We sell household and office cutting tools, and our left-handed customers are still handed right-handed scissors. Their grip forces the edges apart, and the blade hides the line of cut. We need general-purpose scissors made for the left hand, 500,000 pairs a year.

1. The natural squeeze of a left hand presses the cutting edges together, and the line of cut stays in view.
2. They cut paper, card and film, with at least 70 mm of cut in one stroke, right to the tips.
3. Friction aside, at least three quarters of the hand's force reaches the tips.
4. They open to 60 degrees or more.
5. One loop takes a thumb 22 mm across. The other takes three fingers side by side, each 15 mm across. The insides of the loops are comfortable over long use.
6. The handles don't pinch skin when they shut.
7. Normal squeezes are 10 to 40 N. The scissors survive 150 N at the loops, both fully shut and with the cut blocked anywhere along the edge.
8. Shutting them empty takes no more than 4 N at the loops. As they wear, the owner can reset the tightness with a common household tool.
9. Shut, they lie in a tray slot of 240 x 90 x 12 mm.
10. They weigh no more than 80 g.
11. They live in kitchens and offices, are handled with damp hands and wiped with a wet cloth, and must not rust.
12. The side that the user sees is smooth at the pivot, so that film doesn't catch and glue doesn't collect.

**Design reasoning**

All positions are from the pivot: x toward the tips, y toward the thumb loop, and z = 0 where the blades meet.

**What the hand and the cut ask for**

1. *Order of the blades.* A closing left hand pushes the thumb loop to the right and draws the finger loop to the left. Forward of the pivot this presses the edges together only if the thumb blade lies on the right and the finger blade on the left. That order also leaves the line of cut open to view, so it fixes the layout.

2. *Arms.* The tips are 93 mm from the pivot and the loop centres about 80 mm, so the tips get 80/93 = 0.86 of the hand's force. A 110 mm blade would still fit the tray, but would give 80/110 = 0.73, under the three quarters asked.

3. *Stroke.* Near the pivot each edge lies about 7 mm off the blade's centre line. At 60 degrees of opening the edges therefore cross 7/tan 30° = 12 mm along the blade from the pivot. I start the ground edge there, which gives about 80 mm of cut.

4. *Worst load.* With 150 N at the loop and the cut blocked at 12 mm, the edge sees 150 x 80/12 = 1,000 N. The pivot carries that plus the hand's force: 1,150 N.

**Steel only where it cuts**

5. *Blade and handle.* Steel loops are the first alternative. Even 5 mm round bar needs about 250 mm for the two loops, or 38 g. The blades with their tangs weigh about 40 g, so 2 g would be left for the pivot and any cushioning. Moulded handles on steel tangs win.

6. *Blades.* They are of 420 stainless steel, hardened to about 53 HRC, 1.8 mm thick and almost 16 mm wide at the pivot. The weakest section is the thumb tang's waist, 7.2 mm wide. At 150 N and a 59 mm lever it sees 8,850 N mm/15.6 mm³ = 570 MPa, even if the plastic carries nothing. The hardened steel bears well over twice that.

7. *Edge.* A 16 degree bevel thins the blade from 1.8 to 0.5 mm over 4.5 mm. A 60 degree edge is ground on that land.

**Making two blades touch at one point**

8. *Bow.* Flat inner faces would lie on each other without pressing where the edges cross. Each face is therefore hollowed in one arc, 0.15 mm deep, from a ride 12 mm behind the pivot to the tip. Free, the blades touch at rides and tips and stand 0.12 mm apart at the pivot. Drawing them together there loads the crossing point. I estimate 1.4 N of edge pressure at the tips, to be tested.

9. *How the bow is made.* Pressing it in before hardening is the alternative. The quench can warp a blade by an estimated 0.3 mm, twice the bow, so the bow is ground in afterwards.

**A pivot that keeps its pressure**

10. *Rivet, plain screw or sprung screw.* A rivet can't be reset at home. A plain screw can, but it loses its clamping as soon as the faces wear. I put a disc spring under the screw head: 10 mm across, 0.65 mm high when free, set at 0.4 mm. After 0.15 mm of wear it is still compressed by 0.1 mm. Its force as set is an estimated 90 N.

11. *Keeping the screw still.* If a blade turned on the screw, each stroke would work the thread. The thumb blade turns instead on a brass sleeve nut, with a 5.9 mm journal in a 6 mm hole. Two flats on the nut key it 1.5 mm deep in the finger blade, so nut, spring and screw all stay with that blade. At 1,150 N the journal sees 1,150/(5.9 x 1.5) = 130 MPa. The key, less its 0.25 mm lead-in, sees more: 1,150/(4.7 x 1.25) = 196 MPa, to be proved on headed samples.

12. *Front and back.* A domed cap without a slot covers the nut on the side that the user sees. The screw's cross recess is at the back, for a PH1 driver.

**Handles that don't sink, pinch or cut into the hand**

13. *Tangs.* The necks are 7 to 8 mm thick, and would sink if they were solid plastic. The tangs flare to fill them. Plastic flows through two 3 mm holes in each tang and locks round its waist, so a handle can't pull off.

14. *Loops.* The handles are 30% glass-filled polypropylene, for stiffness. The thumb opening is an egg of about 36 x 24 mm and the finger opening a kidney of about 55 x 21 mm. A soft lining stands 0.3 mm above each face of the hard loop and straddles a 4 mm rib inside it. The hard finger loop is about 6 mm deep, rib included. At its root that would see an estimated 76 MPa under 150 N, against a strength of about 85 MPa, and a weld line can cost half of that. The front of the opening is therefore drawn in, which makes the root almost 9 mm deep. Just behind the tang, 61 mm from the pivot, it sees 150 x 19/69 mm³ = 41 MPa, even if the far side of the loop carries nothing. The finger tang runs on into this root against sinking. For some 8 mm behind its end the loop is still solid plastic, 6 to 7 mm thick, so sink marks there are to be looked for on the first mouldings. The hard thumb loop is only about 5 mm deep at its root, 64 mm from the pivot. I estimate that the rest of the ring takes almost half of the 150 x 15 = 2,250 N mm there. The other 1,250 N mm give 1,250/25 mm³ = 50 MPa, so this root is the weaker of the two.

15. *Closing stop.* A lug on the thumb loop meets a pad on the finger loop 75 mm behind the pivot. The edges then overlap by about 2 mm at the tips, and about 2 mm or more stays open between the handles on either side of the stop. The stop carries 150 x 80/75 = 160 N on about 30 mm², or 5 MPa once its drafted faces have bedded in.

16. *Noses.* The front ends of the handles are slanted to clear the other blade. The first to touch is the thumb handle's, at 114.5 degrees.

**Processes at 500,000 pairs a year**

- Blades: pierced and blanked from 2.2 mm strip, hardened, cooled between flat plates, and ground on both faces. That leaves 0.2 mm of stock a side to take out warp. The outlines are flat, with rounded corners.
- Handles: injection moulded with the blade as an insert. The mould parts at z = 0, and the sides round away from it, which gives draft. Each handle is fed at the front end of its loop, where the lining hides the mark. The plastic runs round both sides and meets at the far end, so the weld line lies away from the root. In the finger loop, I estimate that an eighth of the 150 N, or 19 N, goes round that way. On half the loop's length the weld line then sees 19 x 29/23 mm³ = 24 MPa, against the 42 MPa or so that it can bear. The thumb loop's weld line lies in the part that relieves its root, and its stress has still to be worked out.
- Linings: thermoplastic elastomer as a second shot, which bonds to polypropylene.
- Nut: cold headed brass, pierced and tapped M3. All its steps leave the die along the axis.
- Cap: polypropylene, moulded over the nut's flange.
- Bought: a DIN 967 M3x5 screw in A2 with a nylon locking patch, and a stainless disc spring, 10 x 3.2 x 0.3.

**Putting a pair together**

1. Mould each handle on its finished blade, then the lining into its loop. Mould the cap on the nut.
2. Oil the inner faces and the pivot hole, and lay the thumb half on the finger half.
3. Slip the capped nut through the thumb blade and turn it until its flats drop into the finger blade.
4. Put the disc spring against the back and drive the screw in until the spring is flat.
5. Ease the screw a fifth of a turn. At 0.5 mm pitch that gives back 0.1 mm and sets the spring at 0.4 mm. Make a trial cut.

**Check against the brief**

1. Left-handed order: met.
2. Cut: about 80 mm against the 70 mm asked, met. Clean cutting of card and film to the tips: to be tested.
3. Force at the tips: 0.86 of the hand's against 0.75, met.
4. Opening: 114.5 degrees against 60, met.
5. Loops: the thumb opening passes a 24 mm circle, and three 15 mm fingers fit abreast; met. Comfort: to be tested.
6. Pinching: the stop holds a gap of about 2 mm on either side, but lug and pad themselves meet; to be tested on hands. If they nip, the stop must move out of the skin's reach.
7. Strength at 150 N: to be tested. The loops' roots are the weak spots. I estimate 41 MPa at the finger loop's, about half the plastic's strength, and 24 MPa at its weld line. The thumb loop's weld line isn't shown to hold yet. At the thumb loop's root I estimate 50 MPa, about 60% of the strength; if it cracks in the test, the hard plastic must be made deeper there. A loop that snapped in a hard squeeze could cut the hand, so moulded loops must pass this test before release.
8. Shutting empty: an estimated 1.5 N oiled, against the 4 N allowed. Dry steel rubs about three times as hard, which would take some 4.5 N, a miss once the oil is wiped out. A weaker disc spring or a lighter setting must be worked out before release, and both states tested. Resetting with a PH1 driver: met.
9. Size: 210 x 81 x 10.2 mm in a slot of 240 x 90 x 12 mm, met.
10. Mass: 71 g of the 80 g allowed, met.
11. Rust: stainless steel, brass and plastics throughout; to be tested with wet cloths.
12. Smooth front: the cap has no slot, but a 0.2 mm gap runs under its rim; to be tested with film and glue. Should either lodge there, the rim has to sit closer to the blade.

Two trade-offs remain. The nut has 0.1 mm of play in each blade as drawn, but punching tolerances can take each to 0.24 mm. Together they move the tips by about 0.5 mm either way, which the 2 mm overlap absorbs. And the pair lies partly on its screw head, because the recess has to stay within reach.

design.py (build123d, millimetres) builds the pieces and their assembly, and ends with product, the parts list, where each made piece names the folder of its shop programs. Its other words: bodies: what moves as one, the first standing still; joins: how the copies of a body hold; joints: a tree, each at 0 in the pose drawn; after: joints that move first; holds_by: the pair that keeps a setting, or hand, or load; flexible: thin and springy; stops: copies that meet at the end of a range; order: each copy with the way it comes from, and how far; show: about six seconds of the product at work; comes_out: pulls right out; bends: pressed aside as the other moves; yearly: how many are made in a year; spec: the ratings, loads, sizes and flows of such a product.

FILE: design.py
"""Left-handed household scissors, shut. Pieces are drawn about the pivot: tips toward +x, the blades meet on z = 0."""
from functools import cache
from itertools import accumulate, pairwise
from math import radians, tan

from build123d import *


# Blades. Outlines are corners (x, y, radius).
BLADE_T = 1.8  # ground from 2.2 mm strip
RIDE, BOW = -12, 0.15  # once hard, each inner face is ground so deep in one arc, from its ride behind the pivot to its tip
TIP = 93
THUMB_BLADE = [(-9.7, -8.3, 1), (53, -5.5, 600), (TIP, -1.2, 1), (TIP, 1.25, 1), (52, 5.25, 1600), (-16.5, 8.8, 3)]
FINGER_BLADE = [(52, -5.25, 1600), (TIP, -1.25, 1), (TIP, 1.3, 1), (85, 6.4, 2), (-8, 7.7, 3)]
# Each tang flares to fill its handle's neck, which would sink if it were solid plastic, and ends short of the ring's seat.
THUMB_TANG = [(-21, 11.6, 5), (-41, 17.2, 20), (-53, 26.5, 1.5), (-52, 15.5, 10), (-63, 9.6, 1.5), (-22.8, 4.4, 4)]
FINGER_TANG = [(-22.5, -2, 5), (-61, 1.9, 1), (-60.5, -0.9, 1), (-47, -5, 8), (-49.8, -18.6, 1.5), (-37.5, -9.9, 15)]
TANG_HOLE = 3  # the handle's plastic keys through two in each tang
THUMB_KEYS, FINGER_KEYS = [(-35, 11), (-44, 13.5)], [(-32, -5.3), (-40.5, -5.5)]
EDGE = [(12, 7.1), (52, 4.6), (TIP + 3, 0.7)]  # the thumb blade's cutting edge, an arc; the finger blade's is its mirror
EDGE_ANGLE = 60
BEVEL_ANGLE, BEVEL_LAND = 16, 0.5  # the broad bevel, and the thickness that it leaves at the edge
BEVEL_START = 0.06  # share of the edge in which the bevel runs out
WHEEL_OUT = 4  # the grinding wheel's path lies so far outside the edge

# Handles. outline: (x, y, width of the rounded edge), anticlockwise. nose: a point on the slanted end, and its angle.
# opening: (x, y, width of the soft ring). stop: corners of the lug or pad, about STOP_AT.
THUMB = dict(
    outline=[(-8, 9.8, 1.4), (-22.5, 13.9, 1.6), (-35, 17.4, 1.8), (-46, 23.5, 2), (-53.3, 32, 2.2), (-59.3, 40.5, 2.4),
             (-71, 49.4, 2.6), (-82, 51.9, 2.6), (-94, 46.7, 2.5), (-100.4, 32.5, 2.4), (-96.4, 19.5, 2.4), (-88, 12, 2.4),
             (-76, 8.2, 2.2), (-64.5, 7.7, 2.2), (-51, 6.3, 2.2), (-36.5, 4.3, 1.9), (-18, 1.8, 1.5)],
    nose=((-21.5, 3.1), 41),
    opening=[(-76, 15.5, 3.6), (-68, 14.8, 3.4), (-62, 15.6, 3.1), (-58, 18.5, 3), (-57.8, 23, 2.8), (-61.3, 30, 2.9),
             (-69, 38.8, 3.1), (-80, 43.2, 3.9), (-89.4, 38.5, 4.9), (-91.6, 28.5, 4.2), (-86, 20.1, 3.7)],
    stop=[(-9, 4.5, 0), (-9, 2.8, 0), (-5.4, 1.7, 3), (-3.5, 0, 0.8), (3.6, 0, 0.8), (5, 2.5, 3), (8, 3.4, 0), (8, 4.5, 0)],
    rib=0.3,  # share of the ring's width
)
FINGER = dict(
    outline=[(-19, -0.1, 1.5), (-34.5, 1.4, 1.8), (-48.5, 3, 2), (-65.5, 4.5, 2.1), (-84.5, 7.4, 2.2), (-96, 10.5, 2.2),
             (-106.5, 11.9, 2.2), (-113.3, 8.3, 2.1), (-117.1, -3, 2), (-112.4, -14.5, 2.2), (-101, -22.8, 2.4),
             (-86.5, -27.7, 2.5), (-73, -29, 2.5), (-61, -27.7, 2.5), (-52, -23.7, 2.4), (-45.5, -17.6, 2.2),
             (-36.5, -13.3, 2), (-24, -11.7, 1.7), (-8, -9.9, 1.4)],
    nose=((-21, -2), 136),
    opening=[(-80, -1.5, 4), (-90, 0.7, 4), (-97, 2.8, 3.9), (-102, 4.1, 4.2), (-106, 3.2, 4.9), (-109.1, -3, 5),
             (-106.4, -10, 4.5), (-98, -15.9, 4), (-86, -19.9, 3.8), (-72, -21.2, 3.9), (-61, -19.3, 3.8), (-53.9, -12.6, 3.5),
             (-55.5, -8.5, 3.2), (-61, -6.4, 3.2), (-69, -4.5, 3.7)],  # drawn in at the front, so that the hard loop has a deep root
    stop=[(-5.1, 0, 0.8), (-6, -2.6, 0), (6, -2.6, 0), (4.2, 0, 0.8)],
    rib=0.5,  # deeper, for the longer loop
)
HALF_T, TAPER = 3.6, 0.006  # half the thickness at the pivot, and its growth toward the loops
CROWN = [(0, 0), (0.3, 0.04), (0.6, 0.16), (0.82, 0.36), (0.96, 0.68), (1, 1)]  # shares of height and of rounded edge
NOSE_R = 1
STOP_AT, STOP_SLANT = (-74.5, 6.3), -9  # where lug and pad meet
STOP_T, STOP_DRAFT, STOP_R = 5.5, 1, 0.4
OPEN = 114.5  # a handle's nose meets the back of the other blade

# Soft rings
RIB_T, RIB_SLOPE, SEAT_DRAFT = 4, 0.4, 0.15  # a rib stiffens each loop and keys the ring; its flanks rise to its root
PROUD, BEAD_W = 0.3, 0.75  # a ring swells so far above its loop
RING_CROWN = [(0, 0), (0.3, 0.03), (0.6, 0.12), (0.82, 0.28), (0.95, 0.48), (1, 0.66)]  # shares of height and of width

# Pivot: the thumb blade turns on a brass sleeve nut. The nut is keyed in the finger blade, on which spring and screw bear,
# so no moving blade rubs on the screw, which only sets the pressure.
THREAD, PITCH = 3, 0.5  # M3
PIVOT_HOLE, FLATS, PLAY = 6, 4.8, 0.1  # punched: round in the thumb blade, with two flats in the finger blade
JOURNAL_D, KEY_AF = PIVOT_HOLE - PLAY, FLATS - PLAY
TAKE_UP = 0.3  # the round journal ends so far before the finger blade, and the key so far before the spring
LEAD_IN = 0.25  # at the end of the key
NUT_H, MOUTH_D = 2.5, 3.4  # height above the blade, and countersink
NUT_HEAD = [(4, 0, 0.2), (4, 0.7, 0.15), (4.4, 0.7, 0.2), (4.4, 1.4, 0.3), (2.8, NUT_H, 0.5)]  # collar and flange
SPRING_OD, SPRING_ID, SPRING_T, SPRING_FREE = 10, 3.2, 0.3, 0.65  # disc spring to DIN 2093
SPRING_H = 0.4  # as set it presses with 90 N; flat, with 100 N
SCREW_L, HEAD_D, HEAD_H, FLANGE_D, FLANGE_T = 5, 5.6, 2.35, 7.5, 0.7  # DIN 967 M3
CROSS_D, CROSS_W, CROSS_DEPTH = 3, 0.7, 1.6  # for a PH1 driver
CAP_D = 11.5
CAP_H, CAP_CROWN_R = 3.8, 8.5
CAP_GAP = 0.2  # the thumb blade turns clear under the cap
KEY_TOP, NUT_FOOT = TAKE_UP - BLADE_T, TAKE_UP - 2 * BLADE_T
UNDER_HEAD = -BLADE_T - SPRING_H
LIFT = HEAD_H - UNDER_HEAD  # the pair lies on its screw head and rings
TIGHT = round(360 * (SPRING_H - SPRING_T) / PITCH)  # degrees of the screw until the spring is flat
UNDONE = -round(360 * SCREW_L / PITCH)  # and until it is out of the nut


def outline(corners):
    """A closed outline through corners (x, y, radius)."""
    with BuildLine(mode=Mode.PRIVATE) as line:
        FilletPolyline([c[:2] for c in corners], radius=[c[2] for c in corners], close=True)
    return line.wire()


def keyed(diameter, flats):
    """A circle with two flats; its round ends lie across the blade."""
    with BuildSketch(mode=Mode.PRIVATE) as section:
        Circle(diameter / 2)
        Rectangle(flats, 2 * diameter, mode=Mode.INTERSECT)
    return section.sketch


def wheel_path(start):
    edge = Edge.make_three_point_arc(*EDGE).trim(start, 1)
    return Edge.make_three_point_arc(*(edge @ t + (edge % t).rotate(Axis.Z, 90) * WHEEL_OUT for t in (0, 0.5, 1)))


def wheel(angle, land, start):
    """What a wheel grinds off along the edge: a slope that leaves that land at the edge and runs out in a curve."""
    with BuildPart() as swept:
        for z in (-0.1, BLADE_T + 0.1):
            with BuildSketch(Plane.XY.offset(z)):
                SlotArc(wheel_path(start), 2 * (WHEEL_OUT + (z - land) / tan(radians(angle))))
        loft(ruled=True)
    return swept.part


def bow_line():
    """A blade's inner face, seen from the side."""
    return Edge.make_three_point_arc((RIDE, 0), ((RIDE + TIP) / 2, BOW), (TIP, 0))


def bow():
    """What is ground out of the inner face."""
    with BuildPart() as part:
        with BuildSketch(Plane.XZ):
            make_face([bow_line(), Edge.make_line((TIP, 0), (RIDE, 0))])
        extrude(amount=10, both=True)
    return part.part


def blade(corners, keys, side):
    """A blade with its tang, in front (1) or behind (-1), without its pivot hole."""
    # The disc spring draws the two bows together at the pivot, which springs each blade by 0.5 at its tip, so the edges press
    # wherever they cross. The blades are drawn unsprung, touching at rides and tips
    with BuildPart() as part:
        with BuildSketch():
            make_face(outline(corners).edges())
            with Locations(keys):
                Circle(TANG_HOLE / 2, mode=Mode.SUBTRACT)
        extrude(amount=BLADE_T, dir=(0, 0, side))
        for cut in (wheel(BEVEL_ANGLE, BEVEL_LAND, BEVEL_START), wheel(EDGE_ANGLE, 0, 0), bow()):
            add(cut, rotation=(90 - 90 * side, 0, 0), mode=Mode.SUBTRACT)
    return part.part


@cache
def make_thumb_blade():
    with BuildPart() as part:
        add(blade(THUMB_BLADE + THUMB_TANG, THUMB_KEYS, 1))
        Hole(PIVOT_HOLE / 2)
    return part.part


@cache
def make_finger_blade():
    with BuildPart() as part:
        add(blade(FINGER_BLADE + FINGER_TANG, FINGER_KEYS, -1))
        extrude(keyed(PIVOT_HOLE, FLATS), -BLADE_T, mode=Mode.SUBTRACT)
    return part.part


def level(share, more=0):
    """The plane at that share of a handle's half thickness, and so much more."""
    return Plane((0, 0, share * HALF_T + more), (1, 0, -share * TAPER), (share * TAPER, 0, 1))


def contour(rows, share, more=0, closed=True):
    """The curve through the rows, moved outward by that share of each row's width, and so much more."""
    rows = rows + rows[:1] if closed else rows
    points = [Vector(x, y) for x, y, _ in rows]
    knots = [0, *accumulate((b - a).length for a, b in pairwise(points))]
    seam = [(points[1] - points[-2]).normalized()] * 2 if closed else None
    curve = Edge.make_spline(points, seam, parameters=knots, scale=False)
    moved = [p + curve.tangent_at(p).rotate(Axis.Z, -90) * (share * row[2] + more) for p, row in zip(points, rows)]
    return Edge.make_spline(moved, seam, parameters=knots, scale=False)


def loop_loft(shape, sections, ruled=False):
    """A solid through contours of a loop's opening, each given as (plane, share, more)."""
    with BuildPart() as part:
        for plane, share, more in sections:
            with BuildSketch(plane):
                make_face(contour(shape["opening"], share, more))
        loft(ruled=ruled)
    return part.part


def seat(shape):
    """Front half of the room in a loop: a drafted wall with the rib at its foot."""
    return loop_loft(shape, [(level(0), 1 - shape["rib"], -SEAT_DRAFT), (level(0, RIB_T / 2), 1 - shape["rib"], 0),
                             (level(0, RIB_T / 2 + RIB_SLOPE), 1, -SEAT_DRAFT), (level(1), 1, 0)], ruled=True)


def bead(shape):
    """What a ring has above its loop."""
    return loop_loft(shape, [(level(1), 1, 0), (level(1, 0.7 * PROUD), 1, -BEAD_W / 2), (level(1, PROUD), 1, -BEAD_W)])


def opening(shape):
    """Front half of the finger hole, flaring toward the face."""
    return loop_loft(shape, [(level(rise, rise * PROUD), share, 0) for rise, share in RING_CROWN])


def stop(shape):
    """Front half of a closing stop."""
    with BuildPart() as part:
        with BuildSketch(Location(STOP_AT, STOP_SLANT)):
            make_face(outline(shape["stop"]).edges())
        extrude(amount=STOP_T / 2, taper=STOP_DRAFT)
        fillet(part.faces().sort_by(Axis.Z)[-1].edges(), STOP_R)
    return part.part


def grip(shape):
    """Front half of a handle's outer body."""
    with BuildPart() as part:
        for rise, share in CROWN:
            side = contour(shape["outline"], -share, closed=False)
            with BuildSketch(level(rise)) as section:
                make_face([side, Edge.make_line(side @ 1, side @ 0)])
                with Locations(Location(*shape["nose"]) * Pos(0, share * NOSE_R)):
                    Rectangle(40, 12, align=(Align.CENTER, Align.MAX), mode=Mode.SUBTRACT)
                fillet(section.vertices(), NOSE_R)
        loft()
        add(stop(shape))
    return part.part


def handle(shape, tang):
    with BuildPart() as part:
        add(grip(shape))
        add(seat(shape), mode=Mode.SUBTRACT)
        mirror(about=Plane.XY)
        add(tang, mode=Mode.SUBTRACT)
    return part.part


def ring(shape):
    with BuildPart() as part:
        add([seat(shape), bead(shape)])
        add(opening(shape), mode=Mode.SUBTRACT)
        mirror(about=Plane.XY)
    return part.part


def make_thumb_handle():
    return handle(THUMB, make_thumb_blade())


def make_finger_handle():
    return handle(FINGER, make_finger_blade())


def make_thumb_ring():
    return ring(THUMB)


def make_finger_ring():
    return ring(FINGER)


def make_pivot_screw():
    with BuildPart() as part:
        Cylinder(HEAD_D / 2, HEAD_H, align=(Align.CENTER, Align.CENTER, Align.MIN))
        fillet(part.edges().sort_by(Axis.Z)[-1], HEAD_H / 2)
        Cylinder(FLANGE_D / 2, FLANGE_T, align=(Align.CENTER, Align.CENTER, Align.MIN))
        Cylinder(THREAD / 2, SCREW_L, align=(Align.CENTER, Align.CENTER, Align.MAX))
        chamfer(part.edges().sort_by(Axis.Z)[0], PITCH / 2)
        for plane in (Plane.XZ, Plane.YZ):
            with BuildSketch(plane), Locations((0, HEAD_H)):
                Trapezoid(CROSS_D, CROSS_DEPTH, 60, rotation=180, align=(Align.CENTER, Align.MIN))
            extrude(amount=CROSS_W / 2, both=True, mode=Mode.SUBTRACT)
    return part.part


def nut_section():
    """Half the nut's section; z = 0 is the face that bears on the thumb blade."""
    journal = JOURNAL_D / 2
    return outline([(0, NUT_FOOT, 0), (journal - LEAD_IN, NUT_FOOT, 0), (journal, NUT_FOOT + LEAD_IN, 0), (journal, 0, 0),
                    *NUT_HEAD, (0, NUT_H, 0)])


def nut_body():
    with BuildPart() as part:
        with BuildSketch(Plane.XZ):
            make_face(nut_section().edges())
        revolve(axis=Axis.Z)
        with BuildSketch(Plane.XY.offset(KEY_TOP)):
            Circle(JOURNAL_D)
            Rectangle(KEY_AF, 3 * JOURNAL_D, mode=Mode.SUBTRACT)
        extrude(amount=NUT_FOOT - KEY_TOP, mode=Mode.SUBTRACT)
    return part.part


def make_pivot_nut():
    with BuildPart() as part:
        add(nut_body())
        with Locations(part.faces().sort_by(Axis.Z)[0]):
            CounterSinkHole(THREAD / 2, MOUTH_D / 2, counter_sink_angle=90)
    return part.part


def dome():
    with BuildPart() as part:
        with BuildSketch(Plane.XZ):
            with BuildLine():
                crown = JernArc((0, CAP_H), (1, 0), CAP_CROWN_R, -25)
                TangentArc(crown @ 1, (CAP_D / 2, CAP_GAP), tangent=crown % 1)
                Polyline((CAP_D / 2, CAP_GAP), (0, CAP_GAP), (0, CAP_H))
            make_face()
        revolve(axis=Axis.Z)
    return part.part


def make_cap():
    with BuildPart() as part:
        add(dome())
        add(nut_body(), mode=Mode.SUBTRACT)  # moulded round the nut's flange
    return part.part


def make_disc_spring():
    """As set: its outer rim lies on the finger blade, its inner rim under the screw's head."""
    with BuildPart() as part:
        with BuildSketch(Plane.XZ):
            Polygon((SPRING_OD / 2, 0), (SPRING_OD / 2, SPRING_T), (SPRING_ID / 2, SPRING_H), (SPRING_ID / 2, SPRING_H - SPRING_T), align=None)
        revolve(axis=Axis.Z)
    return part.part


if __name__ == "__main__":
    pivot = Pos(0, 0, LIFT)
    assembly = Compound(children=[
        pivot * make_finger_blade(),  # Finger blade-1
        pivot * make_finger_handle(),  # Finger handle-1
        pivot * make_finger_ring(),  # Finger ring-1
        pivot * make_thumb_blade(),  # Thumb blade-1
        pivot * make_thumb_handle(),  # Thumb handle-1
        pivot * make_thumb_ring(),  # Thumb ring-1
        pivot * Pos(0, 0, BLADE_T) * make_pivot_nut(),  # Pivot nut-1
        pivot * Pos(0, 0, BLADE_T) * make_cap(),  # Cap-1
        pivot * Pos(0, 0, -BLADE_T) * Rot(180, 0, 0) * make_disc_spring(),  # Disc spring-1
        pivot * Pos(0, 0, UNDER_HEAD) * Rot(180, 0, 0) * make_pivot_screw(),  # Pivot screw-1
    ])

STEEL, BLACK, BLUE = "stainless steel", "#262626 plastic", "#0a7cbe plastic"
FRONT, BACK = [0, 0, 1], [0, 0, -1]
ON_TANG = {"from": [-1, 0, 0], "travel": 55}  # a handle is not slid on, but moulded in place
ON_INSERT = {"from": FRONT, "travel": 15}  # rings and cap are not pushed on, but moulded in place
product = {
    "name": "Left-handed household scissors, 21 cm",
    "yearly": 500000,
    "pieces": {
        "Thumb blade": {"folder": "thumb_blade", "material": "stainless steel 420", "finish": STEEL},
        "Finger blade": {"folder": "finger_blade", "material": "stainless steel 420", "finish": STEEL},
        "Thumb handle": {"folder": "thumb_handle", "material": "PP-GF30", "finish": BLACK},
        "Finger handle": {"folder": "finger_handle", "material": "PP-GF30", "finish": BLACK},
        "Thumb ring": {"folder": "thumb_ring", "material": "TPE", "finish": BLUE},
        "Finger ring": {"folder": "finger_ring", "material": "TPE", "finish": BLUE},
        "Pivot nut": {"folder": "pivot_nut", "material": "brass C260", "finish": "brass",
                      "threads": [{"male": False, "d": THREAD, "pitch": PITCH, "from": [0, 0, NUT_FOOT], "to": [0, 0, NUT_H]}]},
        "Pivot screw": {"bought": "DIN 967 M3x5 pan-head screw with collar, A2, with nylon locking patch (DIN 267-28)",
                        "material": "stainless steel 304", "finish": STEEL,
                        "threads": [{"male": True, "d": THREAD, "pitch": PITCH, "from": [0, 0, 0], "to": [0, 0, -SCREW_L]}]},
        "Cap": {"folder": "cap", "material": "PP", "finish": BLUE},
        "Disc spring": {"bought": f"disc spring {SPRING_OD}x{SPRING_ID}x{SPRING_T}, free height {SPRING_FREE} (DIN 2093)",
                        "material": "stainless spring steel 301", "finish": STEEL, "flexible": True},
    },
    "bodies": {
        "finger half": ["Finger blade-1", "Finger handle-1", "Finger ring-1", "Disc spring-1"],
        "thumb half": ["Thumb blade-1", "Thumb handle-1", "Thumb ring-1"],
        "nut": ["Pivot nut-1", "Cap-1"],
        "screw": ["Pivot screw-1"],
    },
    "joins": [
        ["Finger handle-1", "Finger blade-1", "overmould"], ["Finger ring-1", "Finger handle-1", "overmould"],
        ["Thumb handle-1", "Thumb blade-1", "overmould"], ["Thumb ring-1", "Thumb handle-1", "overmould"],
        ["Cap-1", "Pivot nut-1", "overmould"],
    ],
    "joints": [
        {"name": "open", "type": "hinge", "on": "finger half", "moves": "thumb half", "at": [0, 0, LIFT], "axis": BACK,
         "range": [0, OPEN], "holds_by": ["Thumb blade-1", "Finger blade-1"]},
        {"name": "key", "type": "slide", "on": "finger half", "moves": "nut", "at": [0, 0, LIFT], "axis": FRONT,
         "range": [0, -NUT_FOOT], "after": {"tension": UNDONE}, "comes_out": True},  # a slip fit: only the screw keeps the nut in
        {"name": "tension", "type": "screw", "on": "nut", "moves": "screw", "at": [0, 0, LIFT], "axis": FRONT, "pitch": PITCH,
         "range": [UNDONE, TIGHT], "comes_out": True, "holds_by": ["Pivot screw-1", "Pivot nut-1"]},  # the nylon patch grips the thread
    ],
    "stops": [{"joint": "open", "at": 0, "between": ["Thumb handle-1", "Finger handle-1"]},
              {"joint": "open", "at": OPEN, "between": ["Thumb handle-1", "Finger blade-1"]},
              {"joint": "tension", "at": TIGHT, "between": ["Pivot screw-1", "Disc spring-1"]}],
    "bends": [["Disc spring-1", "Pivot screw-1"]],
    "order": [
        {"put": ["Finger blade-1"]},
        {"put": ["Finger handle-1"], **ON_TANG},
        {"put": ["Finger ring-1"], **ON_INSERT},
        {"group": "thumb half", "steps": [{"put": ["Thumb blade-1"]},
                                          {"put": ["Thumb handle-1"], **ON_TANG},
                                          {"put": ["Thumb ring-1"], **ON_INSERT}]},
        {"put": ["@thumb half"], "from": FRONT, "travel": 20},  # with a drop of oil between the blades and in the hole
        {"group": "capped nut", "steps": [{"put": ["Pivot nut-1"]}, {"put": ["Cap-1"], **ON_INSERT}]},
        {"put": ["@capped nut"], "from": FRONT, "travel": 15},  # slips in by hand
        {"put": ["Disc spring-1"], "from": BACK, "travel": 15},
        {"put": ["Pivot screw-1"], "from": BACK, "travel": 20},  # run in until the spring is flat, then eased a fifth of a turn
    ],
    "show": [{"move": {"open": 60}, "seconds": 1.5}, {"move": {"open": 0}, "seconds": 1.2},
             {"move": {"open": 35}, "seconds": 0.9}, {"move": {"open": 0}, "seconds": 0.7},
             {"move": {"open": 35}, "seconds": 0.9}, {"move": {"open": 0}, "seconds": 0.7}],
    "spec": {"size": [210, 81, 10.2], "grams": 71, "loads": [{"joint": "open", "newtons": 150}]},
}
